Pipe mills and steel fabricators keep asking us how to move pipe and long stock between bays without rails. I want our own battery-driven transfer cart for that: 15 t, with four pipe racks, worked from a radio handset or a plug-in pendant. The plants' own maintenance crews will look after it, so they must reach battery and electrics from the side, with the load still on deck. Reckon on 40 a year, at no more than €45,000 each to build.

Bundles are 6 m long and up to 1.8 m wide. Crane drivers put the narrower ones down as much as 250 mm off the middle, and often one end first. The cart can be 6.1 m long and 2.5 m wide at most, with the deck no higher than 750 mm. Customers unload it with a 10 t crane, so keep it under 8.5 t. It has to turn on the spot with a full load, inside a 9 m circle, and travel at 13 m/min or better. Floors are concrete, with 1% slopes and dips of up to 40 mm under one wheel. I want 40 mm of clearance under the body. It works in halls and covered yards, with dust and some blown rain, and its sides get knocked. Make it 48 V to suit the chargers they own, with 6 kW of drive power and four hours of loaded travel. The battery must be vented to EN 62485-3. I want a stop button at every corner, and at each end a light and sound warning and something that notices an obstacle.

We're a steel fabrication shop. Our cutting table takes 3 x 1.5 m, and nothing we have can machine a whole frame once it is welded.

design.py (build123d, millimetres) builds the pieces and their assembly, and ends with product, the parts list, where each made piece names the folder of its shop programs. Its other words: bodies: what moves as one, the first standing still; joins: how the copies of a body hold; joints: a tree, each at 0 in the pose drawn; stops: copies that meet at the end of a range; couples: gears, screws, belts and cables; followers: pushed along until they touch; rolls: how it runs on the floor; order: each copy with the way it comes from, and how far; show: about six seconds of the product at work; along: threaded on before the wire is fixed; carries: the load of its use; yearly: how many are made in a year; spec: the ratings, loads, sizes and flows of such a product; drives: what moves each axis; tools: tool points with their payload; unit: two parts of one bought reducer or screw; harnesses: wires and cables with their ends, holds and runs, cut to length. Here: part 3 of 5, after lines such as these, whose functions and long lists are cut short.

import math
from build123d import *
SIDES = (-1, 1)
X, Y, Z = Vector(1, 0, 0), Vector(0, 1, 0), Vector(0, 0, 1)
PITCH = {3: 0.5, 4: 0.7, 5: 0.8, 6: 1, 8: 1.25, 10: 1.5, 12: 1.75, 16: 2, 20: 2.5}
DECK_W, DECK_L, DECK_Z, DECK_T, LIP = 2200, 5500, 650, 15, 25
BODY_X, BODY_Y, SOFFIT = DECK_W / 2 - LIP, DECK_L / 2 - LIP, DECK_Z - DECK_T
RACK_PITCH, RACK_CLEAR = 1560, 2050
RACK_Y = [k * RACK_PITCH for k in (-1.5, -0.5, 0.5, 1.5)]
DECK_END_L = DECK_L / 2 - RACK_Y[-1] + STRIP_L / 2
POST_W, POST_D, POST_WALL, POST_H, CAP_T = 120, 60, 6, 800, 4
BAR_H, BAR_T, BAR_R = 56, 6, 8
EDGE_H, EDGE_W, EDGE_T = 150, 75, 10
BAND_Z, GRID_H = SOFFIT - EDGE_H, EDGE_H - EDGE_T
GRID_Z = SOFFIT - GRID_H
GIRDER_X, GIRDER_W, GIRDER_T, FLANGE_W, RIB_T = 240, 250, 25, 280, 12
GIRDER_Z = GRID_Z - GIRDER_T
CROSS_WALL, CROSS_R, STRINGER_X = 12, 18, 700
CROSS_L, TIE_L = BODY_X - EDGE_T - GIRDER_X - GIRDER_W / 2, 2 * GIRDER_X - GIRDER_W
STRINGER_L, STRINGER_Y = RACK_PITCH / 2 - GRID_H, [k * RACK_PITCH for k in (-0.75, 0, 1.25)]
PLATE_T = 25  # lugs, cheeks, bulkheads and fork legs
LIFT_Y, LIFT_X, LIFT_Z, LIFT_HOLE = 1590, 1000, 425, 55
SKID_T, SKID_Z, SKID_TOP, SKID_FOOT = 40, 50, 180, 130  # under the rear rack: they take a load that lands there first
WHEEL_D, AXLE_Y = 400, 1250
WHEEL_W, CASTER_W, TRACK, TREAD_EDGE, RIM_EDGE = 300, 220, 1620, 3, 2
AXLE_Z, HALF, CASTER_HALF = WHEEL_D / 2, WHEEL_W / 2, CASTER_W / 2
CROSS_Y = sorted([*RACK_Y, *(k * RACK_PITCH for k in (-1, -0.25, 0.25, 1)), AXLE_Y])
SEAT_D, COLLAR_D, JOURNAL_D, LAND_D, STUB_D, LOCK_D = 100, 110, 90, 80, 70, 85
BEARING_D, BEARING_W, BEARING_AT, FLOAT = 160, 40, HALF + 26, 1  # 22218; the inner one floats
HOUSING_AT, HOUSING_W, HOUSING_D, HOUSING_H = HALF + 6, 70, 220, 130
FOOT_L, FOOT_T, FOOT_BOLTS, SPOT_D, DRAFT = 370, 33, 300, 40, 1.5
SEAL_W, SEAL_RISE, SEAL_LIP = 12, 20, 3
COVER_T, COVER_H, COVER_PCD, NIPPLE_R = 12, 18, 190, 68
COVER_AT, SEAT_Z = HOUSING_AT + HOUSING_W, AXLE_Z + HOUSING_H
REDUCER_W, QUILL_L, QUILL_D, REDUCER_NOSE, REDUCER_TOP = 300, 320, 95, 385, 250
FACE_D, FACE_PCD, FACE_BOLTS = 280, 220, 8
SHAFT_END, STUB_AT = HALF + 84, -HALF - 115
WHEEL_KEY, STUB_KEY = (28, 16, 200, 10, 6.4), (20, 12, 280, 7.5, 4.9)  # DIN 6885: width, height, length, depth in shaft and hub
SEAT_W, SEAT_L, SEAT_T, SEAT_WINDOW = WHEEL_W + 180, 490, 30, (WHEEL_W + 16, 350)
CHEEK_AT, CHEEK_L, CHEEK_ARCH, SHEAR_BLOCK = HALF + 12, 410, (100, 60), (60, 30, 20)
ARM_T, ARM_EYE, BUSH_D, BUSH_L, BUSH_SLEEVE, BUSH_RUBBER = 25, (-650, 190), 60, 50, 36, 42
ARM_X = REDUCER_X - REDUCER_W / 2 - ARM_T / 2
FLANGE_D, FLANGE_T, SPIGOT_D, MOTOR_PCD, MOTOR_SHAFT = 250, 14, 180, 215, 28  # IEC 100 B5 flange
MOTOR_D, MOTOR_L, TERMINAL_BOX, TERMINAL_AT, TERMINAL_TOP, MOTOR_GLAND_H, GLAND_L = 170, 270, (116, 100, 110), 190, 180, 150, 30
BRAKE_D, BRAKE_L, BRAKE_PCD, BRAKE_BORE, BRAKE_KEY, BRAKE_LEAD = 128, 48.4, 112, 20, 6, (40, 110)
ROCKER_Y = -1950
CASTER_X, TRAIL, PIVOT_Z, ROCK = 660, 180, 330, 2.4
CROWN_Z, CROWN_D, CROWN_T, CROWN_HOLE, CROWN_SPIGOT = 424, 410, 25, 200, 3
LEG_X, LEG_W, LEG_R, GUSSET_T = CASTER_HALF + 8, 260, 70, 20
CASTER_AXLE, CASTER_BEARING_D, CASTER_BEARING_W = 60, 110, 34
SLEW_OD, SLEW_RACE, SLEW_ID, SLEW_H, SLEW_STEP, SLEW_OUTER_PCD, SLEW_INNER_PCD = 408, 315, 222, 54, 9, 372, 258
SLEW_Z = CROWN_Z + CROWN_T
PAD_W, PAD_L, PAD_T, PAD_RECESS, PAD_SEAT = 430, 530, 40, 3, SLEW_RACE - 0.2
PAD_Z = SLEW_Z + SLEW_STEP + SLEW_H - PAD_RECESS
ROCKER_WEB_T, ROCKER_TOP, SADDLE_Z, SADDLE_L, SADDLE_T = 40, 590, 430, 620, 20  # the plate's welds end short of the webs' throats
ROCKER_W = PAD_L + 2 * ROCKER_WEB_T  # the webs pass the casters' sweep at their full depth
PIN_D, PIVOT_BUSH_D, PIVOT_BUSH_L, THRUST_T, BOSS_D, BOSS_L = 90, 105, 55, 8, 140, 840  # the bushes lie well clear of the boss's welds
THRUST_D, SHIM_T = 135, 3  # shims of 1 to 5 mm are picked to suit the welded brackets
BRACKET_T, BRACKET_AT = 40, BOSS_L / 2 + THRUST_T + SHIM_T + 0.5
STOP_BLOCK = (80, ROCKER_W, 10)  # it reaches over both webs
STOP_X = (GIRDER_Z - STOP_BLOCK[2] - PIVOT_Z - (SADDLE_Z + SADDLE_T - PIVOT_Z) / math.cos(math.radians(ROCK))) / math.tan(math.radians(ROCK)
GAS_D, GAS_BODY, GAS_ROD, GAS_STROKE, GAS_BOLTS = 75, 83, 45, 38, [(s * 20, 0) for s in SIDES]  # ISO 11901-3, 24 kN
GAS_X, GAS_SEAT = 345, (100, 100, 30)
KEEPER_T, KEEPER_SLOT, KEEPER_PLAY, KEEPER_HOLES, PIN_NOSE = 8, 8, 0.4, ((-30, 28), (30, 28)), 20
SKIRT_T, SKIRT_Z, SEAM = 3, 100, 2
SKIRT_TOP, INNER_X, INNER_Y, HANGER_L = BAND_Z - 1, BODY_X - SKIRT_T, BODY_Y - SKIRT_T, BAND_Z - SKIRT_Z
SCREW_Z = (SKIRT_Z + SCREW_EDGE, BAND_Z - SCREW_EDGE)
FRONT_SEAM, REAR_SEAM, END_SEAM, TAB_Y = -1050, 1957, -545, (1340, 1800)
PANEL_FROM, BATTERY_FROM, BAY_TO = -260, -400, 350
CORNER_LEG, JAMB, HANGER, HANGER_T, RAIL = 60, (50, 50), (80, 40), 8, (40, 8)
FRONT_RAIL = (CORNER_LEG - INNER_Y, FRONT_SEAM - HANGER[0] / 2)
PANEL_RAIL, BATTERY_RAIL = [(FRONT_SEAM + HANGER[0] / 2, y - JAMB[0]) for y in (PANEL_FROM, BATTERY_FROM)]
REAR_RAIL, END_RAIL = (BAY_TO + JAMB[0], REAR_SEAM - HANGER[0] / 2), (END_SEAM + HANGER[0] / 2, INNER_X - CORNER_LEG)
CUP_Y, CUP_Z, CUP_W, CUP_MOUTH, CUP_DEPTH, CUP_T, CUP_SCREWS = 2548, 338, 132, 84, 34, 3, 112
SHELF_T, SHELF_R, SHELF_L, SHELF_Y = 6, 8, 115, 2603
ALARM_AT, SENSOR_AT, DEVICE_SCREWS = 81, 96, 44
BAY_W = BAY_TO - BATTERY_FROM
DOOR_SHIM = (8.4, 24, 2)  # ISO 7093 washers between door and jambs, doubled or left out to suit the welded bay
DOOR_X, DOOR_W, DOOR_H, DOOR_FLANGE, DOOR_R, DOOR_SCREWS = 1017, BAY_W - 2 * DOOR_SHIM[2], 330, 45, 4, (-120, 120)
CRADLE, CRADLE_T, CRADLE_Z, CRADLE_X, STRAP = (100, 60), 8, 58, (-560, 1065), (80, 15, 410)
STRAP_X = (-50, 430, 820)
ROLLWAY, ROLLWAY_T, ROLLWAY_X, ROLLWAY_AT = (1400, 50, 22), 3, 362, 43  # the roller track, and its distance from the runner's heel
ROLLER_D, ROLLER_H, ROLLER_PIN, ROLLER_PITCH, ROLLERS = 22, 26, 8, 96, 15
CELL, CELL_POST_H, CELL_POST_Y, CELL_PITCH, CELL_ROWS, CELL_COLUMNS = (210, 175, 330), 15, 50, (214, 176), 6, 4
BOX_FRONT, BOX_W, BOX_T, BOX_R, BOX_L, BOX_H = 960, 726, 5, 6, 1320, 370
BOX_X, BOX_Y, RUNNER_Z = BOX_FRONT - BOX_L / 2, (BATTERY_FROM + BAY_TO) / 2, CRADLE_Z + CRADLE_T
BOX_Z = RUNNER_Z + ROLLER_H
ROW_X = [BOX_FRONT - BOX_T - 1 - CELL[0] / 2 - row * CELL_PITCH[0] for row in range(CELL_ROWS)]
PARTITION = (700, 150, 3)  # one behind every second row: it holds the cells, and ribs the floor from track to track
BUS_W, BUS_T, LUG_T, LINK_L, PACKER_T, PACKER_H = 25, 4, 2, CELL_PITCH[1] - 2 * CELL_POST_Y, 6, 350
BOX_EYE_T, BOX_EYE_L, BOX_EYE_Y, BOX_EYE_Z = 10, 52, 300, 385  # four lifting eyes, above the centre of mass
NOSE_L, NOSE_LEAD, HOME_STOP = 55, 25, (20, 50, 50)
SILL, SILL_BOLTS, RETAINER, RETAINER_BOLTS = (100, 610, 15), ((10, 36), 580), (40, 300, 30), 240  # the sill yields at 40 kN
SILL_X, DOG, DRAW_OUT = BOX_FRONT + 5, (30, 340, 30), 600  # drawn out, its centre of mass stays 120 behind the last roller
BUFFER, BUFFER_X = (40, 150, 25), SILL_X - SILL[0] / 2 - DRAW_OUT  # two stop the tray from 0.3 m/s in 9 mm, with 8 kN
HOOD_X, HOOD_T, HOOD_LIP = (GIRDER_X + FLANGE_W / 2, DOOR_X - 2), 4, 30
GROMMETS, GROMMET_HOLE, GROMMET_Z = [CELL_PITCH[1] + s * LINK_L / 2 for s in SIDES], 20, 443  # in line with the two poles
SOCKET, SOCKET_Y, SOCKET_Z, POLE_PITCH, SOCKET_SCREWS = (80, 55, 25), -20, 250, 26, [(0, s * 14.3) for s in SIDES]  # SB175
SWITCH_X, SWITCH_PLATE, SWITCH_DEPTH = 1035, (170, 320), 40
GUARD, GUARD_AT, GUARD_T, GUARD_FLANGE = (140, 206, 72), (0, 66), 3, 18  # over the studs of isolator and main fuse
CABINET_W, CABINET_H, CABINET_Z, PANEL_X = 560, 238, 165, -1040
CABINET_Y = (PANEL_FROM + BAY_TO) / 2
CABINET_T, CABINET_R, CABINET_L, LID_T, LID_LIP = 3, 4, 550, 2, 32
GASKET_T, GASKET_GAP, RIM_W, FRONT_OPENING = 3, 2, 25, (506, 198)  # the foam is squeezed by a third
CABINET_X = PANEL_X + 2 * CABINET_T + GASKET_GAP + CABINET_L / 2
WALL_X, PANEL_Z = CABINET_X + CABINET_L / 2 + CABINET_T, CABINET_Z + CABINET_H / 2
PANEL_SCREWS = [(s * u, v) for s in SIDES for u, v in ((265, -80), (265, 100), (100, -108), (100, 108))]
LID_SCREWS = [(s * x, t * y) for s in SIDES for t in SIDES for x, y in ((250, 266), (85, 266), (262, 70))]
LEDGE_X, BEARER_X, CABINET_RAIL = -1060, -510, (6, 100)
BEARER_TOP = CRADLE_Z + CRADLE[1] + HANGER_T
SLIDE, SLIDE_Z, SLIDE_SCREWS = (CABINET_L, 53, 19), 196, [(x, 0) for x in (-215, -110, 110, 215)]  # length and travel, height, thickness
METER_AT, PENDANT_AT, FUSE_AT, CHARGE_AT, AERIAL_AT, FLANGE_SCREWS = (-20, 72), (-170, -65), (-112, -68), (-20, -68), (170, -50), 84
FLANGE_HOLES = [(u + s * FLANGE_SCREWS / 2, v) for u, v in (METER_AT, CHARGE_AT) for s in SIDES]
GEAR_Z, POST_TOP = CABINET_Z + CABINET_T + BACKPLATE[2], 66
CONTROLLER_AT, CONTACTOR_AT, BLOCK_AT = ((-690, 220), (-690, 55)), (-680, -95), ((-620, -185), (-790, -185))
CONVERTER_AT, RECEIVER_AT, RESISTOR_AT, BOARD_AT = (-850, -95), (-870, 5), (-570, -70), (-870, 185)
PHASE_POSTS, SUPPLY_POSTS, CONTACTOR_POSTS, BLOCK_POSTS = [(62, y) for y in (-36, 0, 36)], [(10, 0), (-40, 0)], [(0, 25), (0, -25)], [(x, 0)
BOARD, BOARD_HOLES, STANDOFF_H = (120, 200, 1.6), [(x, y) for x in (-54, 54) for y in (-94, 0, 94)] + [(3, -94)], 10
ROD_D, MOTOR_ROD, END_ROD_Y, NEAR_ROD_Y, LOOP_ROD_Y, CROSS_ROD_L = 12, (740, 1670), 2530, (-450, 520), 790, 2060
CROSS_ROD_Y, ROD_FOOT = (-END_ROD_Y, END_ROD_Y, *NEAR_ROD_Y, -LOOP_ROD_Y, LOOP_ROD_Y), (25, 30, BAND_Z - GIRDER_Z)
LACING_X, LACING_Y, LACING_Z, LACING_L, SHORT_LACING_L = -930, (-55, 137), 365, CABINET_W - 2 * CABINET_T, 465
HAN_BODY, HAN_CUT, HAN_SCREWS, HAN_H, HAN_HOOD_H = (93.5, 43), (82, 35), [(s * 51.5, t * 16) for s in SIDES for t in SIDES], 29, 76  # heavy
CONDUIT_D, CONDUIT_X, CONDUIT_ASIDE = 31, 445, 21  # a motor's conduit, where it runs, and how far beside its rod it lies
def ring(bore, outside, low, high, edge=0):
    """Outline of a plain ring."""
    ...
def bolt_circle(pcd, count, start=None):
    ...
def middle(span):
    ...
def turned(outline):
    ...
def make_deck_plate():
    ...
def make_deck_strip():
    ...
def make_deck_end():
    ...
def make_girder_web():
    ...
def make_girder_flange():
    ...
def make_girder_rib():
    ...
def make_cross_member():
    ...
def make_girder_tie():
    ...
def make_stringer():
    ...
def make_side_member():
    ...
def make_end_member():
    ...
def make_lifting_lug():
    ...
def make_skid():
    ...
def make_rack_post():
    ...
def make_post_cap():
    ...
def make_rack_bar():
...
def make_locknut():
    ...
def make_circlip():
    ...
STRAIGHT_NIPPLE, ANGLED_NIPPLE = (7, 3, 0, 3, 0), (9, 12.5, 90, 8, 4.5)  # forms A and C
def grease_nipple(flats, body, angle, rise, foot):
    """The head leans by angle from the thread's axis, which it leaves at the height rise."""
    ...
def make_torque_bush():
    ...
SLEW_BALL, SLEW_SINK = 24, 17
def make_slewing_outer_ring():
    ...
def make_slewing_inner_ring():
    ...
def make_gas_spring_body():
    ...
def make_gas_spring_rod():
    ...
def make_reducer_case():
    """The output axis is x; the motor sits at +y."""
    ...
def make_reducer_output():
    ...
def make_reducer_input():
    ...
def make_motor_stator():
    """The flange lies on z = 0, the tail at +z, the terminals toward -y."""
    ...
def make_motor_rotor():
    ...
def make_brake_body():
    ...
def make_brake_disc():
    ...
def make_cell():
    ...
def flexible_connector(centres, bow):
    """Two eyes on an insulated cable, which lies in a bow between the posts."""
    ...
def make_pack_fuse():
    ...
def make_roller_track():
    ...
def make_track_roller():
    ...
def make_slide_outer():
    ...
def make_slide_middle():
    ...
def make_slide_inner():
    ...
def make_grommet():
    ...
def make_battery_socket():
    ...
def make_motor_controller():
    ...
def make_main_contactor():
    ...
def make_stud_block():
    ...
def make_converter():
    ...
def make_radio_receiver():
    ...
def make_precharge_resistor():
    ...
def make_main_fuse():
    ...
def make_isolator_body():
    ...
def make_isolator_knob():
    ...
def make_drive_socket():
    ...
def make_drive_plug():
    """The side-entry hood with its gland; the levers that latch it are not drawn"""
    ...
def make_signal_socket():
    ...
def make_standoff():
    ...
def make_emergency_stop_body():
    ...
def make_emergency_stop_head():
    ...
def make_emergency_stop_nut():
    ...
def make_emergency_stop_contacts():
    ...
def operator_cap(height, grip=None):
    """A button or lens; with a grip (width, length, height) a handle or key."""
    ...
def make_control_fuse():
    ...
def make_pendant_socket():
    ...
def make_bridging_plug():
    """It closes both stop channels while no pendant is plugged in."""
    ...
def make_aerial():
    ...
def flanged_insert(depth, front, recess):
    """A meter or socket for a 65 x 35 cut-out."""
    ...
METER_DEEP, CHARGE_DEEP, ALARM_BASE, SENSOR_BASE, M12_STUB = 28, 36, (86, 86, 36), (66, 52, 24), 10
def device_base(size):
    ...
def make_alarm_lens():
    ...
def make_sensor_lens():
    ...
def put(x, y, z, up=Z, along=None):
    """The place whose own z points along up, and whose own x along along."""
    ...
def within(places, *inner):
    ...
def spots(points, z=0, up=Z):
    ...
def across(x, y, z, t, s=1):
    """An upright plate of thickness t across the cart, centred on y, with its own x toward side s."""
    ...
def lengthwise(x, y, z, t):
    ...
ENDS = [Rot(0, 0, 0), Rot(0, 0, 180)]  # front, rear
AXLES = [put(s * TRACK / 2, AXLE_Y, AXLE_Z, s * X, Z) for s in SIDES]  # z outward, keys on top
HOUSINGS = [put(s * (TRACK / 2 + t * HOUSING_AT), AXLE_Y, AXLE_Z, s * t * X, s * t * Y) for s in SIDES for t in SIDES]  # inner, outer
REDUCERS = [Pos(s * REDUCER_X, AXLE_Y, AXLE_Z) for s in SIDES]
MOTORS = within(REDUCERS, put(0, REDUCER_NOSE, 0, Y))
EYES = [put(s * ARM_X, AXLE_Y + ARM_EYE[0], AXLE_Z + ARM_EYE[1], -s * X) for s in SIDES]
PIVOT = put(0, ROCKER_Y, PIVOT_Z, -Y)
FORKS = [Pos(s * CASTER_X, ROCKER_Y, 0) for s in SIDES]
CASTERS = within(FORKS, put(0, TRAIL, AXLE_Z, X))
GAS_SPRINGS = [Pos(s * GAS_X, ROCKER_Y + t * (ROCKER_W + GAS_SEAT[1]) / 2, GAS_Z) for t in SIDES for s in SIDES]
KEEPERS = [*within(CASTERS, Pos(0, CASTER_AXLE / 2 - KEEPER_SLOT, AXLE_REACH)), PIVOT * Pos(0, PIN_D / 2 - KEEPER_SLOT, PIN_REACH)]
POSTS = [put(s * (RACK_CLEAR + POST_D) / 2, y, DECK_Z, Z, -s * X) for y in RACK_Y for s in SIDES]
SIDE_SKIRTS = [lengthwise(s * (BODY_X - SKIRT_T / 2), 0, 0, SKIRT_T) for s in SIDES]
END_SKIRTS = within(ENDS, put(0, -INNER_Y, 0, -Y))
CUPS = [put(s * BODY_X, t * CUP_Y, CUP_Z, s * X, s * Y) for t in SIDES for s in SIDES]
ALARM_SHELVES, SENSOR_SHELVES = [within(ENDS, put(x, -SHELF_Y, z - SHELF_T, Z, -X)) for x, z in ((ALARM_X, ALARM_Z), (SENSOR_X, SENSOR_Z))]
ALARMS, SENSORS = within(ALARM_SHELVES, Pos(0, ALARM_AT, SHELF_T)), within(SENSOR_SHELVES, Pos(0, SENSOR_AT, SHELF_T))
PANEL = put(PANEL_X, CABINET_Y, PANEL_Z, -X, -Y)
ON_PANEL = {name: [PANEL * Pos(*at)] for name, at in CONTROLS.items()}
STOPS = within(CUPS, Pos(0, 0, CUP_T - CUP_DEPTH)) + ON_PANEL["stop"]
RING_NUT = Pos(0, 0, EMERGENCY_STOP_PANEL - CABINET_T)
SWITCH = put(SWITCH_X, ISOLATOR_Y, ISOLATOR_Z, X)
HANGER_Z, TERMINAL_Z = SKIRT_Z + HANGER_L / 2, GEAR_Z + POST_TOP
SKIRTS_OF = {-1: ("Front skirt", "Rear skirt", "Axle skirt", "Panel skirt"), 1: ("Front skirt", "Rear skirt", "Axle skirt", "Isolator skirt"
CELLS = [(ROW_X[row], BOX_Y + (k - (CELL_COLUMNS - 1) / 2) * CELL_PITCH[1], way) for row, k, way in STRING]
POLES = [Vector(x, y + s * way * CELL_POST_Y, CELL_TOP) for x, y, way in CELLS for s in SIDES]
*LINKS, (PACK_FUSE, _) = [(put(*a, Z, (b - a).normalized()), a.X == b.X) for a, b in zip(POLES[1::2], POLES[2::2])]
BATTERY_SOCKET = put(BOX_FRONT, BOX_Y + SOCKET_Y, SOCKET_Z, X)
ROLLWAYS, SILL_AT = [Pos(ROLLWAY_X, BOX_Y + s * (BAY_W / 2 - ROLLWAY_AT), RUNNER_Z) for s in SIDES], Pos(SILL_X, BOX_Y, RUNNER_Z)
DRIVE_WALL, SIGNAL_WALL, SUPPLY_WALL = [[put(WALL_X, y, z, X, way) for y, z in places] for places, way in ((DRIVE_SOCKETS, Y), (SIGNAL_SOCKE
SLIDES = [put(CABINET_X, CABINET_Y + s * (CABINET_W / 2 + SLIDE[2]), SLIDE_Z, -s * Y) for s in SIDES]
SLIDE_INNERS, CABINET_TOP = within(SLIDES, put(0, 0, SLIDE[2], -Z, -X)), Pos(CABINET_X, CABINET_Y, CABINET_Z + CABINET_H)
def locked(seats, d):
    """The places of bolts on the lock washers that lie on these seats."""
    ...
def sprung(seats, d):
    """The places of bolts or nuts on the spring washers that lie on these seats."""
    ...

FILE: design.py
SHAFT_END_SEATS, KEEPER_SEATS = within(AXLES, put(0, 0, STUB_AT - QUILL_L - 10, -Z)), within(KEEPERS, *spots(KEEPER_HOLES, KEEPER_T))
TRAY_SEATS, SILL_SEATS = within([SILL_AT], *spots(SILL_THREADS, SILL[2] + RETAINER[2])), within([SILL_AT], *spots(SILL_HOLES, SILL[2]))
CABINET_SEATS = within(SLIDES, *spots(SLIDE_SCREWS, -CABINET_RAIL[0], -Z))
BACKPLATE_SEATS = within([Pos(CABINET_X, CABINET_Y, CABINET_Z)], *spots(BACKPLATE_HOLES, 0, -Z))
CUP_HOLES = [(s * CUP_SCREWS / 2, t * CUP_SCREWS / 2) for s in SIDES for t in SIDES]


def studs(units, posts):
    return [(x + u, y + v) for x, y in units for u, v in posts]


PLUS_STUDS, MINUS_STUDS = studs(BLOCK_AT[:1], BLOCK_POSTS), studs(BLOCK_AT[1:], BLOCK_POSTS[::-1])
LOAD_STUD, FEED_STUD = studs([CONTACTOR_AT], CONTACTOR_POSTS)
BAR_STUDS = studs(CONTROLLER_AT, SUPPLY_POSTS) + [FEED_STUD, PLUS_STUDS[0], MINUS_STUDS[0]]
LUG_STUDS = studs(CONTROLLER_AT, PHASE_POSTS) + PLUS_STUDS[1:3] + MINUS_STUDS[1:]
BAR_SEATS = spots(BAR_STUDS, TERMINAL_Z + BUS_T) + spots([LOAD_STUD], TERMINAL_Z + BUS_T + LUG_T / 2)
LUG_SEATS = spots(LUG_STUDS, TERMINAL_Z + LUG_T) + spots(PLUS_STUDS[3:], TERMINAL_Z)  # the last stud is spare
POLE_SEATS = [Pos(pole + BUS_T * Z) for pole in POLES[1:-1]] + [Pos(pole + LUG_T * Z) for pole in (POLES[0], POLES[-1])]
ISOLATOR_SEATS = within([SWITCH], *[put(*posts[k], -SWITCH_DEPTH - t, -Z) for k, t in enumerate((BUS_T, LUG_T)) for posts in (ISOLATOR_POSTS, FUSE_POSTS)])

PLACES = {
    "Deck plate": [Pos(0, k * RACK_PITCH, SOFFIT) for k in (-1, 0, 1)],
    "Deck strip": [Pos(0, y, SOFFIT) for y in RACK_Y[1:3]],
    "Deck end": within(ENDS, put(0, (DECK_END_L - DECK_L) / 2, SOFFIT, Z, -X)),
    "Girder web": [Pos(s * GIRDER_X + t * (GIRDER_W - GIRDER_T) / 2, 0, GRID_Z) for s in SIDES for t in SIDES],
    "Girder rib": [across(s * GIRDER_X, y, GRID_Z + GRID_H / 2, RIB_T) for s in SIDES for y in CROSS_Y],
    "Girder flange": [Pos(s * GIRDER_X, 0, GIRDER_Z) for s in SIDES],
    "Girder tie": [put(0, y, GRID_Z + GRID_H / 2, X) for y in CROSS_Y],
    "Cross member": [put(s * (BODY_X - EDGE_T - CROSS_L / 2), y, GRID_Z + GRID_H / 2, s * X, s * Y) for s in SIDES for y in CROSS_Y],
    "Stringer": [put(s * STRINGER_X, y, GRID_Z + GRID_H / 2, Y) for s in SIDES for y in STRINGER_Y],
    "Side member": [put(s * BODY_X, 0, BAND_Z, s * Y, -s * X) for s in SIDES],
    "End member": within(ENDS, put(0, -BODY_Y, BAND_Z, X)),
    "Lifting lug": [across(s * LIFT_X, t * LIFT_Y, LIFT_Z, PLATE_T, s) for s in SIDES for t in SIDES],
    "Skid": [lengthwise(s * GIRDER_X, RACK_Y[-1], SKID_Z, SKID_T) for s in SIDES],
    "Rack rib": [Pos(0, y, DECK_Z) for y in RACK_Y],
    "Rack bar": [put(0, y, DECK_Z + BAR_H, -Z) for y in RACK_Y],
    "Rack post": POSTS,
    "Post cap": within(POSTS, Pos(0, 0, POST_H - CAP_T)),
    "Drive seat": [Pos(s * TRACK / 2, AXLE_Y, SEAT_Z) for s in SIDES],
    "Seat cheek": [lengthwise(s * TRACK / 2 + t * (CHEEK_AT + PLATE_T / 2), AXLE_Y, SEAT_Z + SEAT_T, PLATE_T) for s in SIDES for t in SIDES],
    "Seat bulkhead": [across(s * TRACK / 2, AXLE_Y + t * (CHEEK_L + PLATE_T) / 2, SEAT_Z + SEAT_T, PLATE_T, s) for s in SIDES for t in SIDES],
    "Shear block": [Pos(s * TRACK / 2 + x, AXLE_Y + math.copysign((FOOT_L + SHEAR_BLOCK[1]) / 2 + 1, y), SEAT_Z - SHEAR_BLOCK[2]) for s in SIDES for x, y in SEAT_BOLTS],
    "Torque lug": [lengthwise(s * (ARM_X + (BUSH_L + PLATE_T) / 2), AXLE_Y + ARM_EYE[0], AXLE_Z + ARM_EYE[1], PLATE_T) for s in SIDES],
    "Pivot bracket": within([PIVOT], Pos(0, 0, BRACKET_AT), Pos(0, 0, -PIN_REACH)),
    "Rocker stop": [Pos(s * (STOP_X - STOP_BLOCK[0] / 2), ROCKER_Y, GIRDER_Z - STOP_BLOCK[2]) for s in SIDES],
    "Corner post": [put(s * INNER_X, t * INNER_Y, HANGER_Z, s * t * Z, -s * X) for t in SIDES for s in SIDES],
    "Bay jamb": [put(-INNER_X, y, HANGER_Z, -t * Z, t * Y) for t, y in zip(SIDES, (PANEL_FROM, BAY_TO))],
    "Door jamb": [put(INNER_X, y, HANGER_Z, t * Z, t * Y) for t, y in zip(SIDES, (BATTERY_FROM, BAY_TO))],

    "Seam hanger": [put(s * INNER_X, y, HANGER_Z, Z, s * Y) for s in SIDES for y in (FRONT_SEAM, REAR_SEAM)] + within(ENDS, Pos(END_SEAM, -INNER_Y, HANGER_Z)),
    "Front rail": [put(s * INNER_X, middle(FRONT_RAIL), SCREW_Z[0], -s * X) for s in SIDES],
    "Long rail": [put(s * INNER_X, middle(REAR_RAIL), SCREW_Z[0], -s * X) for s in SIDES] + within(ENDS, put(middle(END_RAIL), -INNER_Y, SCREW_Z[0], Y)),
    "Panel rail": [put(-INNER_X, middle(PANEL_RAIL), SCREW_Z[0], X)],
    "Short rail": [put(INNER_X, middle(BATTERY_RAIL), SCREW_Z[0], -X)],
    "Skirt tab": [put(s * INNER_X, t * y, SCREW_Z[1], -s * X, Z) for s in SIDES for t in SIDES for y in TAB_Y] + within(ENDS, put(middle(END_RAIL), -INNER_Y, SCREW_Z[1], Y, Z)),
    "Alarm bracket": ALARM_SHELVES,
    "Sensor bracket": SENSOR_SHELVES,
    "Long tie rod": [put(0, 0, GRID_Z - ROD_D / 2, Y)],
    "Short tie rod": [put(s * (CONDUIT_X - CONDUIT_ASIDE), middle(MOTOR_ROD), GRID_Z - ROD_D / 2, Y) for s in SIDES],
    "Cross tie rod": [put(0, y, GIRDER_Z - ROD_D / 2, X) for y in CROSS_ROD_Y],
    "Rod foot": [Pos(s * (CROSS_ROD_L - ROD_FOOT[0]) / 2, y, GIRDER_Z) for s in SIDES for y in CROSS_ROD_Y],
    "Cradle hanger": [Pos(x, y, GRID_Z - STRAP[2]) for x in STRAP_X for y in (BATTERY_FROM - STRAP[1] / 2, BAY_TO + STRAP[1] / 2)],
    "Cradle runner": [put(middle(CRADLE_X), y, CRADLE_Z, -t * X, -t * Y) for t, y in zip(SIDES, (BATTERY_FROM, BAY_TO))],
    "Cradle tie": [Pos(x, BOX_Y, CRADLE_Z - CRADLE_T) for x in STRAP_X],
    "Cabinet bearer": [put(BEARER_X + JAMB[0], BOX_Y, BEARER_TOP - HANGER_T, Y, -X)],
    "Cabinet rail": [across(middle(CABINET_RAIL_X), y - s * CABINET_RAIL[0] / 2, BEARER_TOP + CABINET_RAIL[1] / 2, CABINET_RAIL[0]) for s, y in zip(SIDES, (PANEL_FROM, BAY_TO))],
    "Bay ledge": [put(LEDGE_X, CABINET_Y, SKIRT_Z, -Y)],
    "Isolator plate": [SWITCH],
    "Home stop": [Pos(BOX_FRONT - BOX_L - NOSE_L - HOME_STOP[0] / 2, BOX_Y + s * (BAY_W / 2 - 65), RUNNER_Z) for s in SIDES],
    "Gas hood": [put(middle(HOOD_X), BOX_Y, BAND_Z, -Z)],
    "Hood plate": [Pos(0, BOX_Y, GIRDER_Z)],
    "Drive shaft": AXLES,
    "Drive wheel core": AXLES,
    "Drive tread": AXLES,
    "Wheel key": within(AXLES, put(SEAT_D / 2 - WHEEL_KEY[3], 0, 0, X, Z)),
    "Reducer key": within(AXLES, put(STUB_D / 2 - STUB_KEY[3], 0, SHAFT_KEYS[1][2], X, Z)),
    "Seal sleeve": within(AXLES, Pos(0, 0, HALF)),
    "Bearing housing": HOUSINGS,
    "Housing seal": within(HOUSINGS, put(0, 0, SEAL_LIP + SEAL_W, -Z)),  # its lip faces the wheel: it keeps dirt out and lets spent grease pass
    "Axle bearing outer ring": within(AXLES, Pos(0, 0, CLIP_AT), Pos(0, 0, BEARING_AT)),
    "Axle bearing inner ring": within(AXLES, Pos(0, 0, CLIP_AT), Pos(0, 0, BEARING_AT)),
    "Locknut": within(AXLES, Pos(0, 0, LOCK_AT)),
    "Circlip": within(AXLES, Pos(0, 0, CLIP_AT - CLIP_T)),
    "Seal cover": within(HOUSINGS[::2], Pos(0, 0, HOUSING_W)),
    "Blind cover": within(HOUSINGS[1::2], Pos(0, 0, HOUSING_W)),
    "Cover seal": within(HOUSINGS[::2], put(0, 0, HOUSING_W + COVER_H - 1, -Z)),
    "Cover bolt": within(HOUSINGS, *spots(bolt_circle(COVER_PCD, 4), HOUSING_W + COVER_T)),
    "Grease nipple": within(HOUSINGS[1::2], Pos(0, NIPPLE_R, HOUSING_W + COVER_H)) + [PIVOT * put(0, -BOSS_COLLAR / 2, 0, -Y)],
    "Angled grease nipple": [put(s * (TRACK / 2 - COVER_AT - COVER_H), AXLE_Y, AXLE_Z + NIPPLE_R, -s * X) for s in SIDES],  # they look to the rear, past the reducer
    "Washer": [put(s * TRACK / 2 + x, AXLE_Y + y, SEAT_Z - FOOT_T, -Z) for s in SIDES for x, y in SEAT_BOLTS] + within(EYES, Pos(0, 0, BUSH_L / 2)),
    "Mounting bolt": [put(s * TRACK / 2 + x, AXLE_Y + y, SEAT_Z - FOOT_T - 3, -Z) for s in SIDES for x, y in SEAT_BOLTS],
    "Torque bush bolt": within(EYES, Pos(0, 0, BUSH_L / 2 + 3)),
    "Reducer case": REDUCERS,
    "Reducer output": within(REDUCERS, put(0, 0, 0, X, Z)),
    "Reducer input": MOTORS,
    "Shaft end plate": within(AXLES, put(0, 0, STUB_AT - QUILL_L, -Z)),
    "Shaft lock washer": SHAFT_END_SEATS,
    "Shaft end bolt": locked(SHAFT_END_SEATS, 20),
    "Torque arm": [lengthwise(s * ARM_X, AXLE_Y, AXLE_Z, ARM_T) for s in SIDES],
    "Torque bush": EYES,
    "Torque arm bolt": [put(s * (ARM_X - ARM_T / 2), AXLE_Y + y, AXLE_Z + z, -s * X) for s in SIDES for y, z in bolt_circle(FACE_PCD, FACE_BOLTS)],
    "Motor stator": MOTORS,
    "Motor rotor": MOTORS,
    "Motor screw": within(MOTORS, *spots(bolt_circle(MOTOR_PCD, 4), FLANGE_T)),
    "Brake body": within(MOTORS, Pos(0, 0, MOTOR_L)),
    "Brake disc": within(MOTORS, Pos(0, 0, MOTOR_L)),
    "Brake screw": within(MOTORS, *spots(bolt_circle(BRAKE_PCD, 3, 90), MOTOR_L + BRAKE_L)),
    "Rocker web": within([PIVOT], Pos(0, 0, ROCKER_W / 2 - ROCKER_WEB_T), Pos(0, 0, -ROCKER_W / 2)),
    "Rocker plate": [Pos(0, ROCKER_Y, SADDLE_Z)],
    "Rocker pad": [put(s * CASTER_X, ROCKER_Y, PAD_Z + PAD_T, -Z, s * X) for s in SIDES],
    "Rocker boss": [PIVOT],
    "Spring seat": within(GAS_SPRINGS, Pos(0, 0, -SHIM_T - GAS_SEAT[2])),
    "Spring shim": within(GAS_SPRINGS, Pos(0, 0, -SHIM_T)),
    "Gas spring body": GAS_SPRINGS,
    "Gas spring rod": GAS_SPRINGS,
    "Gas spring bolt": within(GAS_SPRINGS, *spots(GAS_BOLTS, -SHIM_T - GAS_SEAT[2], -Z)),
    "Pivot bush": [PIVOT * put(0, 0, -s * BOSS_L / 2, -s * Z) for s in SIDES],
    "Pivot shim": within([PIVOT], Pos(0, 0, BRACKET_AT - SHIM_T), Pos(0, 0, -BRACKET_AT)),
    "Pivot pin": [PIVOT],
    "Slewing inner ring": within(FORKS, Pos(0, 0, SLEW_Z)),
    "Slewing outer ring": within(FORKS, Pos(0, 0, SLEW_Z)),
    "Pad screw": within(FORKS, *spots(bolt_circle(SLEW_INNER_PCD, 8), SLEW_Z + SLEW_STEP + SLEW_SINK, -Z)),
    "Crown screw": within(FORKS, *spots(CROWN_SCREWS, CROWN_Z, -Z)),
    "Fork crown": within(FORKS, Pos(0, 0, CROWN_Z)),
    "Fork leg": within(CASTERS, Pos(0, 0, -AXLE_REACH), Pos(0, 0, LEG_X)),
    "Fork gusset": within(FORKS, *[across(s * AXLE_REACH, 0, CROWN_Z, GUSSET_T, s) for s in SIDES]),
    "Caster wheel core": CASTERS,
    "Caster tread": CASTERS,
    "Caster bearing outer ring": within(CASTERS, Pos(0, 0, -CASTER_HALF), Pos(0, 0, CASTER_HALF - CASTER_BEARING_W)),
    "Caster bearing inner ring": within(CASTERS, Pos(0, 0, -CASTER_HALF), Pos(0, 0, CASTER_HALF - CASTER_BEARING_W)),
    "Axle spacer": within(CASTERS, put(0, 0, -CASTER_HALF, -Z), Pos(0, 0, CASTER_HALF)),
    "Caster axle": CASTERS,
    "Keeper plate": KEEPERS,
    "Keeper lock washer": KEEPER_SEATS,
    "Keeper bolt": locked(KEEPER_SEATS, 10),
    "Battery tray": [Pos(BOX_X, BOX_Y, BOX_Z)],
    "Tray front": [put(BOX_FRONT - BOX_T, BOX_Y, BOX_Z + BOX_H / 2, X)],
    "Tray back": [put(BOX_FRONT - BOX_L, BOX_Y, BOX_Z + BOX_H / 2, X)],
    "Tray eye": [across(BOX_X + s * BOX_L / 2, BOX_Y + t * BOX_EYE_Y, BOX_EYE_Z, BOX_EYE_T, s) for s in SIDES for t in SIDES],
    "Tray nose": [put(BOX_FRONT - BOX_L, BOX_Y, BOX_Z + BOX_T + BOX_R, Z, -X)],
    "Tray partition": [lengthwise(x - CELL_PITCH[0] / 2, BOX_Y, BOX_Z + BOX_T + PARTITION[1] / 2, PARTITION[2]) for x in ROW_X[1::2]],
    "Tray dog": [Pos(BUFFER_X - BUFFER[0] - DOG[0] / 2, BOX_Y, BOX_Z - DOG[2])],
    "Tray buffer": [Pos(BUFFER_X - BUFFER[0] / 2, BOX_Y + s * DOG[1] / 4, RUNNER_Z - 1) for s in SIDES],
    "Tray liner": [put(BOX_X, BOX_Y + s * (BOX_W / 2 - BOX_T), BOX_Z + BOX_H - BOX_T - PACKER_H / 2, -s * Y) for s in SIDES],
    "Tray seal": [put(BOX_FRONT - BOX_L + BOX_T, BOX_Y, BOX_Z + BOX_H - BOX_T - LID_SEAL_H / 2, X)],
    "Tray lid": [Pos(BOX_X, BOX_Y, BOX_Z + BOX_H - BOX_T)],
    "Grommet": [put(BOX_FRONT - BOX_T, BOX_Y + y, GROMMET_Z, X) for y in GROMMETS],
    "Battery socket": [BATTERY_SOCKET],
    "Battery socket screw": within([BATTERY_SOCKET], *spots(SOCKET_SCREWS, SOCKET[2])),
    "Pack fuse": [PACK_FUSE],
    "Roller track": ROLLWAYS,
    "Track roller": within(ROLLWAYS, *[put(x, 0, ROLLER_H - ROLLER_D / 2, Y, Z) for x in ROLLER_X]),
    "Track screw": within(ROLLWAYS, *spots(ROLLWAY_SCREWS, ROLLWAY_T)),
    "Bay sill": [SILL_AT],
    "Sill bolt": locked(SILL_SEATS, 8),
    "Tray retainer": [SILL_AT * Pos(RETAINER_AT, 0, SILL[2])],
    "Battery door": [put(DOOR_X, BOX_Y, HANGER_Z, X, Z)],
    "Door shim": [put(DOOR_X + DOOR_HOLE_AT, BOX_Y + s * DOOR_W / 2, HANGER_Z + z, s * Y) for s in SIDES for z in DOOR_SCREWS],
    "Door screw": [put(DOOR_X + DOOR_HOLE_AT, BOX_Y + s * (DOOR_W / 2 - SKIRT_T), HANGER_Z + z, -s * Y) for s in SIDES for z in DOOR_SCREWS],
    "Tray lock washer": SILL_SEATS + TRAY_SEATS,
    "Tray bolt": locked(TRAY_SEATS, 8),
    "Cell": [put(x, y, BOX_Z + BOX_T, Z, way * X) for x, y, way in CELLS],
    "Cell connector": [place for place, short in LINKS if short],
    "Row connector": [place for place, short in LINKS if not short],
    "Short link": [SWITCH * put(*ISOLATOR_POSTS[0], -SWITCH_DEPTH, -Z, Y)],
    "Pole washer": POLE_SEATS,
    "Pole bolt": sprung(POLE_SEATS, 10),
    "Isolator body": [SWITCH * put(0, 0, 0, -Z)],
    "Isolator knob": [SWITCH * Pos(0, 0, 12)],
    "Main fuse": [SWITCH * put(FUSE_POSTS[0][0], FUSE_SCREWS[0][1], 0, -Z)],
    "Isolator screw": within([SWITCH], *spots(ISOLATOR_SCREWS + FUSE_SCREWS, -5, -Z)),
    "Isolator washer": ISOLATOR_SEATS,
    "Isolator nut": sprung(ISOLATOR_SEATS, 10),
    "Terminal guard": [SWITCH * put(*GUARD_AT, 0, -Z)],
    "Guard screw": within([SWITCH], *spots(GUARD_SCREWS, -GUARD_T, -Z)),
    "Cabinet lock washer": CABINET_SEATS,
    "Cabinet bolt": locked(CABINET_SEATS, 6),
    "Slide outer": SLIDES,
    "Slide middle": SLIDES,
    "Slide inner": SLIDE_INNERS,
    "Slide screw": within(SLIDE_INNERS, *spots(SLIDE_SCREWS, -CABINET_T, -Z)),
    "Cabinet body": [Pos(CABINET_X, CABINET_Y, CABINET_Z)],
    "Cabinet front": [PANEL * Pos(0, 0, -2 * CABINET_T - GASKET_GAP)],
    "Panel gasket": [PANEL * Pos(0, 0, -CABINET_T - GASKET_GAP)],
    "Cabinet back": [put(WALL_X - CABINET_T, CABINET_Y, PANEL_Z, X)],
    "Lacing bar": [put(LACING_X, CABINET_Y, LACING_Z, Y)],
    "Short lacing bar": [put(WALL_X - CABINET_T - SHORT_LACING_L / 2, y, LACING_Z + ROD_D, X) for y in LACING_Y],
    "Cabinet rim": [CABINET_TOP * Pos(0, 0, -CABINET_T)],
    "Lid gasket": [CABINET_TOP],
    "Cabinet lid": [CABINET_TOP * put(0, 0, GASKET_GAP + LID_T, -Z)],
    "Weld nut": within([PANEL], *spots(PANEL_SCREWS, -2 * CABINET_T - GASKET_GAP, -Z)) + within([CABINET_TOP], *spots(LID_SCREWS, -CABINET_T, -Z)),
    "Lid screw": within([CABINET_TOP], *spots(LID_SCREWS, GASKET_GAP + LID_T)),
    "Backplate": [Pos(CABINET_X, CABINET_Y, CABINET_Z + CABINET_T)],
    "Backplate lock washer": BACKPLATE_SEATS,
    "Backplate bolt": locked(BACKPLATE_SEATS, 6),
    "Motor controller": spots(CONTROLLER_AT, GEAR_Z),
    "Main contactor": spots([CONTACTOR_AT], GEAR_Z),
    "Stud block": spots(BLOCK_AT, GEAR_Z),
    "Converter": spots([CONVERTER_AT], GEAR_Z),
    "Radio receiver": spots([RECEIVER_AT], GEAR_Z),
    "Precharge resistor": spots([RESISTOR_AT], GEAR_Z),
    "Backplate screw": spots(GEAR_SCREWS, GEAR_Z + 5),
    "Plus busbar": [put(CONTACTOR_AT[0], PLUS_FROM, TERMINAL_Z, Z, Y)],
    "Minus busbar": [put(*MINUS_STUDS[0], TERMINAL_Z, Z, Y)],
    "Feed busbar": [put(*PLUS_STUDS[0], TERMINAL_Z, Z, Y)],
    "Busbar washer": BAR_SEATS,
    "Busbar nut": sprung(BAR_SEATS, 8),
    "Terminal washer": LUG_SEATS,
    "Terminal nut": sprung(LUG_SEATS, 8),
    "Standoff": spots(STANDOFFS, GEAR_Z),
    "Control board": spots([BOARD_AT], GEAR_Z + STANDOFF_H),
    "Board screw": spots(STANDOFFS, GEAR_Z + STANDOFF_H + BOARD[2]),
    "Drive socket": DRIVE_WALL,
    "Drive socket screw": within(DRIVE_WALL, *spots(HAN_SCREWS, 4)),
    "Drive plug": within(DRIVE_WALL, Pos(0, 0, HAN_H)),
    "Signal socket": SIGNAL_WALL,
    "Signal socket nut": within(SIGNAL_WALL, put(0, 0, -CABINET_T, -Z)),
    "Supply socket": SUPPLY_WALL,
    "Supply socket screw": within(SUPPLY_WALL, *spots(HAN_SCREWS, 4)),
    "Supply plug": within(SUPPLY_WALL, Pos(0, 0, HAN_H)),
    "Control fuse": [PANEL * Pos(*FUSE_AT)],
    "Control fuse nut": within([PANEL * Pos(*FUSE_AT)], RING_NUT),
    "Control panel": [PANEL * Pos(0, 0, -CABINET_T)],
    "Panel screw": within([PANEL], *spots(PANEL_SCREWS)),
    "Insert screw": within([PANEL], *spots(FLANGE_HOLES, 3)),
    "Insert nut": within([PANEL], *spots(FLANGE_HOLES, -CABINET_T, -Z)),
    "Voltmeter": [PANEL * Pos(*METER_AT)],
    "Charging socket": [PANEL * Pos(*CHARGE_AT)],
    "Pendant socket": [PANEL * Pos(*PENDANT_AT)],
    "Pendant socket nut": within([PANEL * Pos(*PENDANT_AT)], RING_NUT),
    "Bridging plug": [PANEL * Pos(*PENDANT_AT)],
    "Aerial": [PANEL * Pos(*AERIAL_AT)],
    "Aerial nut": [PANEL * put(*AERIAL_AT, -CABINET_T, -Z)],
    "Key switch body": ON_PANEL["key"],
    "Key switch head": ON_PANEL["key"],
    "Key switch nut": within(ON_PANEL["key"], RING_NUT),
    "Key switch contacts": ON_PANEL["key"],
    "Ready lamp body": ON_PANEL["lamp"],
    "Ready lamp head": ON_PANEL["lamp"],
    "Ready lamp nut": within(ON_PANEL["lamp"], RING_NUT),
    "Ready lamp contacts": ON_PANEL["lamp"],
    "Start button body": ON_PANEL["start"],
    "Start button head": ON_PANEL["start"],
    "Start button nut": within(ON_PANEL["start"], RING_NUT),
    "Start button contacts": ON_PANEL["start"],
    "Mode selector body": ON_PANEL["mode"],
    "Mode selector head": ON_PANEL["mode"],
    "Mode selector nut": within(ON_PANEL["mode"], RING_NUT),
    "Mode selector contacts": ON_PANEL["mode"],
    "Stop button body": STOPS,
    "Stop button head": STOPS,
    "Stop button nut": within(STOPS, RING_NUT),
    "Stop button contacts": STOPS,
    "Stop cup": CUPS,
    "Cup screw": within(CUPS, *spots(CUP_HOLES, CUP_T)),
    "Cup nut": within(CUPS, *spots(CUP_HOLES, -SKIRT_T, -Z)),
    "Alarm base": ALARMS,
    "Alarm lens": within(ALARMS, Pos(0, 0, ALARM_BASE[2])),
    "Obstacle sensor": SENSORS,
    "Sensor lens": within(SENSORS, Pos(0, 0, SENSOR_BASE[2])),
    "Bracket screw": within(ALARMS + SENSORS, *spots([(s * DEVICE_SCREWS / 2, 0) for s in SIDES], -SHELF_T, -Z)),
    "Front skirt": SIDE_SKIRTS,
    "Panel skirt": SIDE_SKIRTS[:1],
    "Isolator skirt": SIDE_SKIRTS[1:],
    "Axle skirt": SIDE_SKIRTS,
    "Rear skirt": SIDE_SKIRTS,
    "Short end skirt": END_SKIRTS,
    "Long end skirt": END_SKIRTS,
    "Corner skirt screw": [put(s * BODY_X, y, z, s * X) for s in SIDES for name in SKIRTS_OF[s][:2] for y, z in SKIRT_SCREWS[name]],
    "Middle skirt screw": [put(s * BODY_X, y, z, s * X) for s in SIDES for name in SKIRTS_OF[s][2:] for y, z in SKIRT_SCREWS[name]],
    "End skirt screw": within(END_SKIRTS, *spots(SKIRT_SCREWS["Short end skirt"] + SKIRT_SCREWS["Long end skirt"], SKIRT_T)),
}

if __name__ == "__main__":
    def copies(name, piece):
        return [place * piece for place in PLACES[name]]

    assembly = Compound(children=[
        *copies("Deck plate", make_deck_plate()),  # Deck plate
        *copies("Deck strip", make_deck_strip()),  # Deck strip
        *copies("Deck end", make_deck_end()),  # Deck end
        *copies("Girder web", make_girder_web()),  # Girder web
        *copies("Girder rib", make_girder_rib()),  # Girder rib
        *copies("Girder flange", make_girder_flange()),  # Girder flange
        *copies("Girder tie", make_girder_tie()),  # Girder tie
        *copies("Cross member", make_cross_member()),  # Cross member
        *copies("Stringer", make_stringer()),  # Stringer
        *copies("Side member", make_side_member()),  # Side member
        *copies("End member", make_end_member()),  # End member
        *copies("Lifting lug", make_lifting_lug()),  # Lifting lug
        *copies("Skid", make_skid()),  # Skid
        *copies("Rack rib", make_rack_rib()),  # Rack rib
        *copies("Rack bar", make_rack_bar()),  # Rack bar
        *copies("Rack post", make_rack_post()),  # Rack post
        *copies("Post cap", make_post_cap()),  # Post cap
        *copies("Drive seat", make_drive_seat()),  # Drive seat
        *copies("Seat cheek", make_seat_cheek()),  # Seat cheek
        *copies("Seat bulkhead", make_seat_bulkhead()),  # Seat bulkhead
        *copies("Shear block", make_shear_block()),  # Shear block
        *copies("Torque lug", make_torque_lug()),  # Torque lug
        *copies("Pivot bracket", make_pivot_bracket()),  # Pivot bracket
        *copies("Rocker stop", make_rocker_stop()),  # Rocker stop
        *copies("Corner post", make_corner_post()),  # Corner post
        *copies("Bay jamb", make_bay_jamb()),  # Bay jamb
        *copies("Door jamb", make_door_jamb()),  # Door jamb
        *copies("Seam hanger", make_seam_hanger()),  # Seam hanger
        *copies("Front rail", make_front_rail()),  # Front rail
        *copies("Long rail", make_long_rail()),  # Long rail
        *copies("Panel rail", make_panel_rail()),  # Panel rail
        *copies("Short rail", make_short_rail()),  # Short rail
        *copies("Skirt tab", make_skirt_tab()),  # Skirt tab
        *copies("Alarm bracket", make_alarm_bracket()),  # Alarm bracket
        *copies("Sensor bracket", make_sensor_bracket()),  # Sensor bracket
        *copies("Long tie rod", make_long_tie_rod()),  # Long tie rod
        *copies("Short tie rod", make_short_tie_rod()),  # Short tie rod
        *copies("Cross tie rod", make_cross_tie_rod()),  # Cross tie rod
        *copies("Rod foot", make_rod_foot()),  # Rod foot
        *copies("Cradle hanger", make_cradle_hanger()),  # Cradle hanger
        *copies("Cradle runner", make_cradle_runner()),  # Cradle runner
        *copies("Cradle tie", make_cradle_tie()),  # Cradle tie
        *copies("Cabinet bearer", make_cabinet_bearer()),  # Cabinet bearer
        *copies("Cabinet rail", make_cabinet_rail()),  # Cabinet rail
        *copies("Bay ledge", make_bay_ledge()),  # Bay ledge
        *copies("Isolator plate", make_isolator_plate()),  # Isolator plate
        *copies("Home stop", make_home_stop()),  # Home stop
        *copies("Gas hood", make_gas_hood()),  # Gas hood
        *copies("Hood plate", make_hood_plate()),  # Hood plate
        *copies("Drive shaft", make_drive_shaft()),  # Drive shaft
        *copies("Drive wheel core", make_drive_wheel_core()),  # Drive wheel core
        *copies("Drive tread", make_drive_tread()),  # Drive tread
        *copies("Wheel key", parallel_key(*WHEEL_KEY)),  # Wheel key
        *copies("Reducer key", parallel_key(*STUB_KEY)),  # Reducer key
        *copies("Seal sleeve", make_seal_sleeve()),  # Seal sleeve
        *copies("Bearing housing", make_bearing_housing()),  # Bearing housing

        *copies("Housing seal", lip_seal(COLLAR_D, SEAL_W)),  # Housing seal
        *copies("Axle bearing outer ring", roller_outer_ring(JOURNAL_D, BEARING_D, BEARING_W)),  # Axle bearing outer ring
        *copies("Axle bearing inner ring", roller_inner_ring(JOURNAL_D, BEARING_D, BEARING_W)),  # Axle bearing inner ring
        *copies("Locknut", make_locknut()),  # Locknut
        *copies("Circlip", make_circlip()),  # Circlip
        *copies("Seal cover", make_seal_cover()),  # Seal cover
        *copies("Blind cover", make_blind_cover()),  # Blind cover
        *copies("Cover seal", lip_seal(LAND_D, 10)),  # Cover seal
        *copies("Cover bolt", hexagon_bolt(10, 30)),  # Cover bolt
        *copies("Grease nipple", grease_nipple(*STRAIGHT_NIPPLE)),  # Grease nipple
        *copies("Angled grease nipple", grease_nipple(*ANGLED_NIPPLE)),  # Angled grease nipple
        *copies("Washer", turned(ring(21, 37, 0, 3))),  # Washer
        *copies("Mounting bolt", hexagon_bolt(20, 60)),  # Mounting bolt
        *copies("Torque bush bolt", hexagon_bolt(20, 80)),  # Torque bush bolt
        *copies("Reducer case", make_reducer_case()),  # Reducer case
        *copies("Reducer output", make_reducer_output()),  # Reducer output
        *copies("Reducer input", make_reducer_input()),  # Reducer input
        *copies("Shaft end plate", make_shaft_end_plate()),  # Shaft end plate
        *copies("Shaft lock washer", lock_washer(20)),  # Shaft lock washer
        *copies("Shaft end bolt", hexagon_bolt(20, 50)),  # Shaft end bolt
        *copies("Torque arm", make_torque_arm()),  # Torque arm
        *copies("Torque bush", make_torque_bush()),  # Torque bush
        *copies("Torque arm bolt", hexagon_bolt(16, 50)),  # Torque arm bolt
        *copies("Motor stator", make_motor_stator()),  # Motor stator
        *copies("Motor rotor", make_motor_rotor()),  # Motor rotor
        *copies("Motor screw", cap_screw(12, 35)),  # Motor screw
        *copies("Brake body", make_brake_body()),  # Brake body
        *copies("Brake disc", make_brake_disc()),  # Brake disc
        *copies("Brake screw", cap_screw(6, 60)),  # Brake screw
        *copies("Rocker web", make_rocker_web()),  # Rocker web
        *copies("Rocker plate", make_rocker_plate()),  # Rocker plate
        *copies("Rocker pad", make_rocker_pad()),  # Rocker pad
        *copies("Rocker boss", make_rocker_boss()),  # Rocker boss
        *copies("Spring seat", make_spring_seat()),  # Spring seat
        *copies("Spring shim", make_spring_shim()),  # Spring shim
        *copies("Gas spring body", make_gas_spring_body()),  # Gas spring body
        *copies("Gas spring rod", make_gas_spring_rod()),  # Gas spring rod
        *copies("Gas spring bolt", hexagon_bolt(8, 40)),  # Gas spring bolt
        *copies("Pivot bush", make_pivot_bush()),  # Pivot bush
        *copies("Pivot shim", make_pivot_shim()),  # Pivot shim
        *copies("Pivot pin", make_pivot_pin()),  # Pivot pin
        *copies("Slewing inner ring", make_slewing_inner_ring()),  # Slewing inner ring
        *copies("Slewing outer ring", make_slewing_outer_ring()),  # Slewing outer ring
        *copies("Pad screw", cap_screw(16, 60)),  # Pad screw
        *copies("Crown screw", cap_screw(16, 50)),  # Crown screw
        *copies("Fork crown", make_fork_crown()),  # Fork crown
        *copies("Fork leg", make_fork_leg()),  # Fork leg
        *copies("Fork gusset", make_fork_gusset()),  # Fork gusset
        *copies("Caster wheel core", make_caster_wheel_core()),  # Caster wheel core
        *copies("Caster tread", make_caster_tread()),  # Caster tread
        *copies("Caster bearing outer ring", roller_outer_ring(CASTER_AXLE, CASTER_BEARING_D, CASTER_BEARING_W)),  # Caster bearing outer ring
        *copies("Caster bearing inner ring", roller_inner_ring(CASTER_AXLE, CASTER_BEARING_D, CASTER_BEARING_W)),  # Caster bearing inner ring
        *copies("Axle spacer", make_axle_spacer()),  # Axle spacer
        *copies("Caster axle", make_caster_axle()),  # Caster axle
        *copies("Keeper plate", make_keeper_plate()),  # Keeper plate
        *copies("Keeper lock washer", lock_washer(10)),  # Keeper lock washer
        *copies("Keeper bolt", hexagon_bolt(10, 30)),  # Keeper bolt
        *copies("Battery tray", make_battery_tray()),  # Battery tray
        *copies("Tray front", make_tray_front()),  # Tray front
        *copies("Tray back", make_tray_back()),  # Tray back
        *copies("Tray eye", make_tray_eye()),  # Tray eye
        *copies("Tray nose", make_tray_nose()),  # Tray nose
        *copies("Tray partition", make_tray_partition()),  # Tray partition
        *copies("Tray dog", make_tray_dog()),  # Tray dog
        *copies("Tray buffer", make_tray_buffer()),  # Tray buffer
        *copies("Tray lid", make_tray_lid()),  # Tray lid
        *copies("Grommet", make_grommet()),  # Grommet
        *copies("Battery socket", make_battery_socket()),  # Battery socket
        *copies("Battery socket screw", button_screw(5, 30)),  # Battery socket screw
        *copies("Pack fuse", make_pack_fuse()),  # Pack fuse
        *copies("Roller track", make_roller_track()),  # Roller track
        *copies("Track roller", make_track_roller()),  # Track roller
        *copies("Track screw", button_screw(8, 10)),  # Track screw
        *copies("Bay sill", make_bay_sill()),  # Bay sill
        *copies("Sill bolt", hexagon_bolt(8, 30)),  # Sill bolt
        *copies("Tray retainer", make_tray_retainer()),  # Tray retainer
        *copies("Battery door", make_battery_door()),  # Battery door
        *copies("Door shim", turned(ring(*DOOR_SHIM[:2], 0, DOOR_SHIM[2]))),  # Door shim
        *copies("Door screw", button_screw(8, 16)),  # Door screw
        *copies("Tray liner", make_tray_liner()),  # Tray liner
        *copies("Tray seal", make_tray_seal()),  # Tray seal
        *copies("Tray lock washer", lock_washer(8)),  # Tray lock washer
        *copies("Tray bolt", hexagon_bolt(8, 45)),  # Tray bolt
        *copies("Cell", make_cell()),  # Cell
        *copies("Cell connector", flexible_connector(LINK_L, 15)),  # Cell connector
        *copies("Row connector", flexible_connector(CELL_PITCH[0], 28)),  # Row connector
        *copies("Short link", make_short_link()),  # Short link
        *copies("Pole washer", spring_washer(10)),  # Pole washer
        *copies("Pole bolt", hexagon_bolt(10, 20)),  # Pole bolt
        *copies("Isolator body", make_isolator_body()),  # Isolator body
        *copies("Isolator knob", make_isolator_knob()),  # Isolator knob
        *copies("Main fuse", make_main_fuse()),  # Main fuse
        *copies("Isolator screw", button_screw(5, 10)),  # Isolator screw
        *copies("Isolator washer", spring_washer(10)),  # Isolator washer
        *copies("Isolator nut", nut(10)),  # Isolator nut
        *copies("Terminal guard", make_terminal_guard()),  # Terminal guard
        *copies("Guard screw", button_screw(5, 10)),  # Guard screw
        *copies("Cabinet lock washer", lock_washer(6)),  # Cabinet lock washer
        *copies("Cabinet bolt", hexagon_bolt(6, 16)),  # Cabinet bolt
        *copies("Slide outer", make_slide_outer()),  # Slide outer
        *copies("Slide middle", make_slide_middle()),  # Slide middle
        *copies("Slide inner", make_slide_inner()),  # Slide inner
        *copies("Slide screw", button_screw(6, 10)),  # Slide screw
        *copies("Cabinet body", make_cabinet_body()),  # Cabinet body
        *copies("Cabinet front", make_cabinet_front()),  # Cabinet front
        *copies("Panel gasket", make_panel_gasket()),  # Panel gasket
        *copies("Cabinet back", make_cabinet_back()),  # Cabinet back
        *copies("Lacing bar", make_lacing_bar()),  # Lacing bar
        *copies("Short lacing bar", make_short_lacing_bar()),  # Short lacing bar
        *copies("Cabinet rim", make_cabinet_rim()),  # Cabinet rim
        *copies("Lid gasket", make_lid_gasket()),  # Lid gasket
        *copies("Cabinet lid", make_cabinet_lid()),  # Cabinet lid
        *copies("Weld nut", nut(5, 10, 4)),  # Weld nut
        *copies("Lid screw", button_screw(5, 12)),  # Lid screw
        *copies("Backplate", make_backplate()),  # Backplate
        *copies("Backplate lock washer", lock_washer(6)),  # Backplate lock washer
        *copies("Backplate bolt", hexagon_bolt(6, 12)),  # Backplate bolt
        *copies("Motor controller", make_motor_controller()),  # Motor controller
        *copies("Main contactor", make_main_contactor()),  # Main contactor
        *copies("Stud block", make_stud_block()),  # Stud block
        *copies("Converter", make_converter()),  # Converter
        *copies("Radio receiver", make_radio_receiver()),  # Radio receiver
        *copies("Precharge resistor", make_precharge_resistor()),  # Precharge resistor
        *copies("Backplate screw", button_screw(5, 10)),  # Backplate screw
        *copies("Plus busbar", make_plus_busbar()),  # Plus busbar
        *copies("Minus busbar", make_minus_busbar()),  # Minus busbar
        *copies("Feed busbar", make_feed_busbar()),  # Feed busbar
        *copies("Busbar washer", spring_washer(8)),  # Busbar washer
        *copies("Busbar nut", nut(8)),  # Busbar nut
        *copies("Terminal washer", spring_washer(8)),  # Terminal washer
        *copies("Terminal nut", nut(8)),  # Terminal nut
        *copies("Standoff", make_standoff()),  # Standoff
        *copies("Control board", make_control_board()),  # Control board
        *copies("Board screw", button_screw(3, 6)),  # Board screw
        *copies("Drive socket", make_drive_socket()),  # Drive socket
        *copies("Drive socket screw", button_screw(4, 8)),  # Drive socket screw
        *copies("Drive plug", make_drive_plug()),  # Drive plug
        *copies("Signal socket", make_signal_socket()),  # Signal socket
        *copies("Signal socket nut", nut(25, 30, 4)),  # Signal socket nut
        *copies("Supply socket", make_drive_socket()),  # Supply socket
        *copies("Supply socket screw", button_screw(4, 8)),  # Supply socket screw
        *copies("Supply plug", make_drive_plug()),  # Supply plug
        *copies("Control fuse", make_control_fuse()),  # Control fuse
        *copies("Control fuse nut", make_emergency_stop_nut()),  # Control fuse nut
        *copies("Control panel", make_control_panel()),  # Control panel
        *copies("Panel screw", button_screw(5, 16)),  # Panel screw
        *copies("Insert screw", button_screw(5, 16)),  # Insert screw
        *copies("Insert nut", make_lock_nut()),  # Insert nut
        *copies("Voltmeter", flanged_insert(METER_DEEP, 8, 1)),  # Voltmeter
        *copies("Charging socket", flanged_insert(CHARGE_DEEP, 6, 22)),  # Charging socket
        *copies("Pendant socket", make_pendant_socket()),  # Pendant socket
        *copies("Pendant socket nut", make_emergency_stop_nut()),  # Pendant socket nut
        *copies("Bridging plug", make_bridging_plug()),  # Bridging plug
        *copies("Aerial", make_aerial()),  # Aerial
        *copies("Aerial nut", nut(10)),  # Aerial nut
        *copies("Key switch body", make_emergency_stop_body()),  # Key switch body
        *copies("Key switch head", operator_cap(13, (2.5, 21, 22))),  # Key switch head
        *copies("Key switch nut", make_emergency_stop_nut()),  # Key switch nut
        *copies("Key switch contacts", make_emergency_stop_contacts()),  # Key switch contacts
        *copies("Ready lamp body", make_emergency_stop_body()),  # Ready lamp body
        *copies("Ready lamp head", operator_cap(18)),  # Ready lamp head
        *copies("Ready lamp nut", make_emergency_stop_nut()),  # Ready lamp nut
        *copies("Ready lamp contacts", make_emergency_stop_contacts()),  # Ready lamp contacts
        *copies("Start button body", make_emergency_stop_body()),  # Start button body
        *copies("Start button head", operator_cap(15)),  # Start button head
        *copies("Start button nut", make_emergency_stop_nut()),  # Start button nut
        *copies("Start button contacts", make_emergency_stop_contacts()),  # Start button contacts
        *copies("Mode selector body", make_emergency_stop_body()),  # Mode selector body
        *copies("Mode selector head", operator_cap(14, (7, 21, 11))),  # Mode selector head
        *copies("Mode selector nut", make_emergency_stop_nut()),  # Mode selector nut
        *copies("Mode selector contacts", make_emergency_stop_contacts()),  # Mode selector contacts
        *copies("Stop button body", make_emergency_stop_body()),  # Stop button body
        *copies("Stop button head", make_emergency_stop_head()),  # Stop button head
        *copies("Stop button nut", make_emergency_stop_nut()),  # Stop button nut
        *copies("Stop button contacts", make_emergency_stop_contacts()),  # Stop button contacts
        *copies("Stop cup", make_stop_cup()),  # Stop cup
        *copies("Cup screw", button_screw(5, 16)),  # Cup screw
        *copies("Cup nut", make_lock_nut()),  # Cup nut
        *copies("Alarm base", device_base(ALARM_BASE)),  # Alarm base
        *copies("Alarm lens", make_alarm_lens()),  # Alarm lens
        *copies("Obstacle sensor", device_base(SENSOR_BASE)),  # Obstacle sensor
        *copies("Sensor lens", make_sensor_lens()),  # Sensor lens
        *copies("Bracket screw", button_screw(5, 12)),  # Bracket screw
        *copies("Front skirt", make_front_skirt()),  # Front skirt
        *copies("Panel skirt", make_panel_skirt()),  # Panel skirt
        *copies("Isolator skirt", make_isolator_skirt()),  # Isolator skirt
        *copies("Axle skirt", make_axle_skirt()),  # Axle skirt
        *copies("Rear skirt", make_rear_skirt()),  # Rear skirt
        *copies("Short end skirt", make_short_end_skirt()),  # Short end skirt
        *copies("Long end skirt", make_long_end_skirt()),  # Long end skirt
        *copies("Corner skirt screw", button_screw(8, 12)),  # Corner skirt screw
        *copies("Middle skirt screw", button_screw(8, 12)),  # Middle skirt screw
        *copies("End skirt screw", button_screw(8, 12)),  # End skirt screw
    ])


# ---- The product

def every(*names):
    return [f"{name}-{k + 1}" for name in names for k in range(len(PLACES[name]))]


def share(k, *names, of=2):
    """The copies that belong to side, end or corner k."""
    return [copy for name in names for copy in every(name)[k * len(PLACES[name]) // of:(k + 1) * len(PLACES[name]) // of]]


def origin(copy):
    name, _, number = copy.rpartition("-")
    return PLACES[name][int(number) - 1].position


def joined(pieces, to, how, count=1):
    """Joins each copy to the nearest copies of another piece."""
    return [[copy, other, how] for copy in (every(pieces) if isinstance(pieces, str) else pieces)
            for other in sorted(every(to), key=lambda other: (origin(other) - origin(copy)).length)[:count]]


def fit(pieces, way=None, travel=None):
    step = {"put": (every(pieces) if pieces in PLACES else [pieces]) if isinstance(pieces, str) else pieces}
    return {**step, "from": way, "travel": travel} if travel else step


def reached(pieces, *path):
    """A step that goes round a corner; the moves count from the place outward."""
    return {**fit(pieces), "path": list(path)}


def poured(tread):
    return {"put": [tread], "in_place": "poured"}


def built(name, steps, way, travel):
    """A group that is built on the bench, then fitted."""
    return [{"group": name, "steps": steps}, fit("@" + name, way, travel)]


def made(material, finish, *names):
    return {name: {"folder": name.lower().replace(" ", "_"), "material": material, "finish": finish} for name in names}


def bought(name, material, finish, grams, threads=()):
    return {"bought": name, "material": material, "finish": finish, "grams": grams, **({"threads": list(threads)} if threads else {})}


def thread(d, start, end, male=False, pitch=None):
    return {"male": male, "d": d, "pitch": pitch or PITCH[d], "from": list(start), "to": list(end)}


def upright(d, points, low, high, male=False, pitch=None):
    return [thread(d, (x, y, low), (x, y, high), male, pitch) for x, y in points]
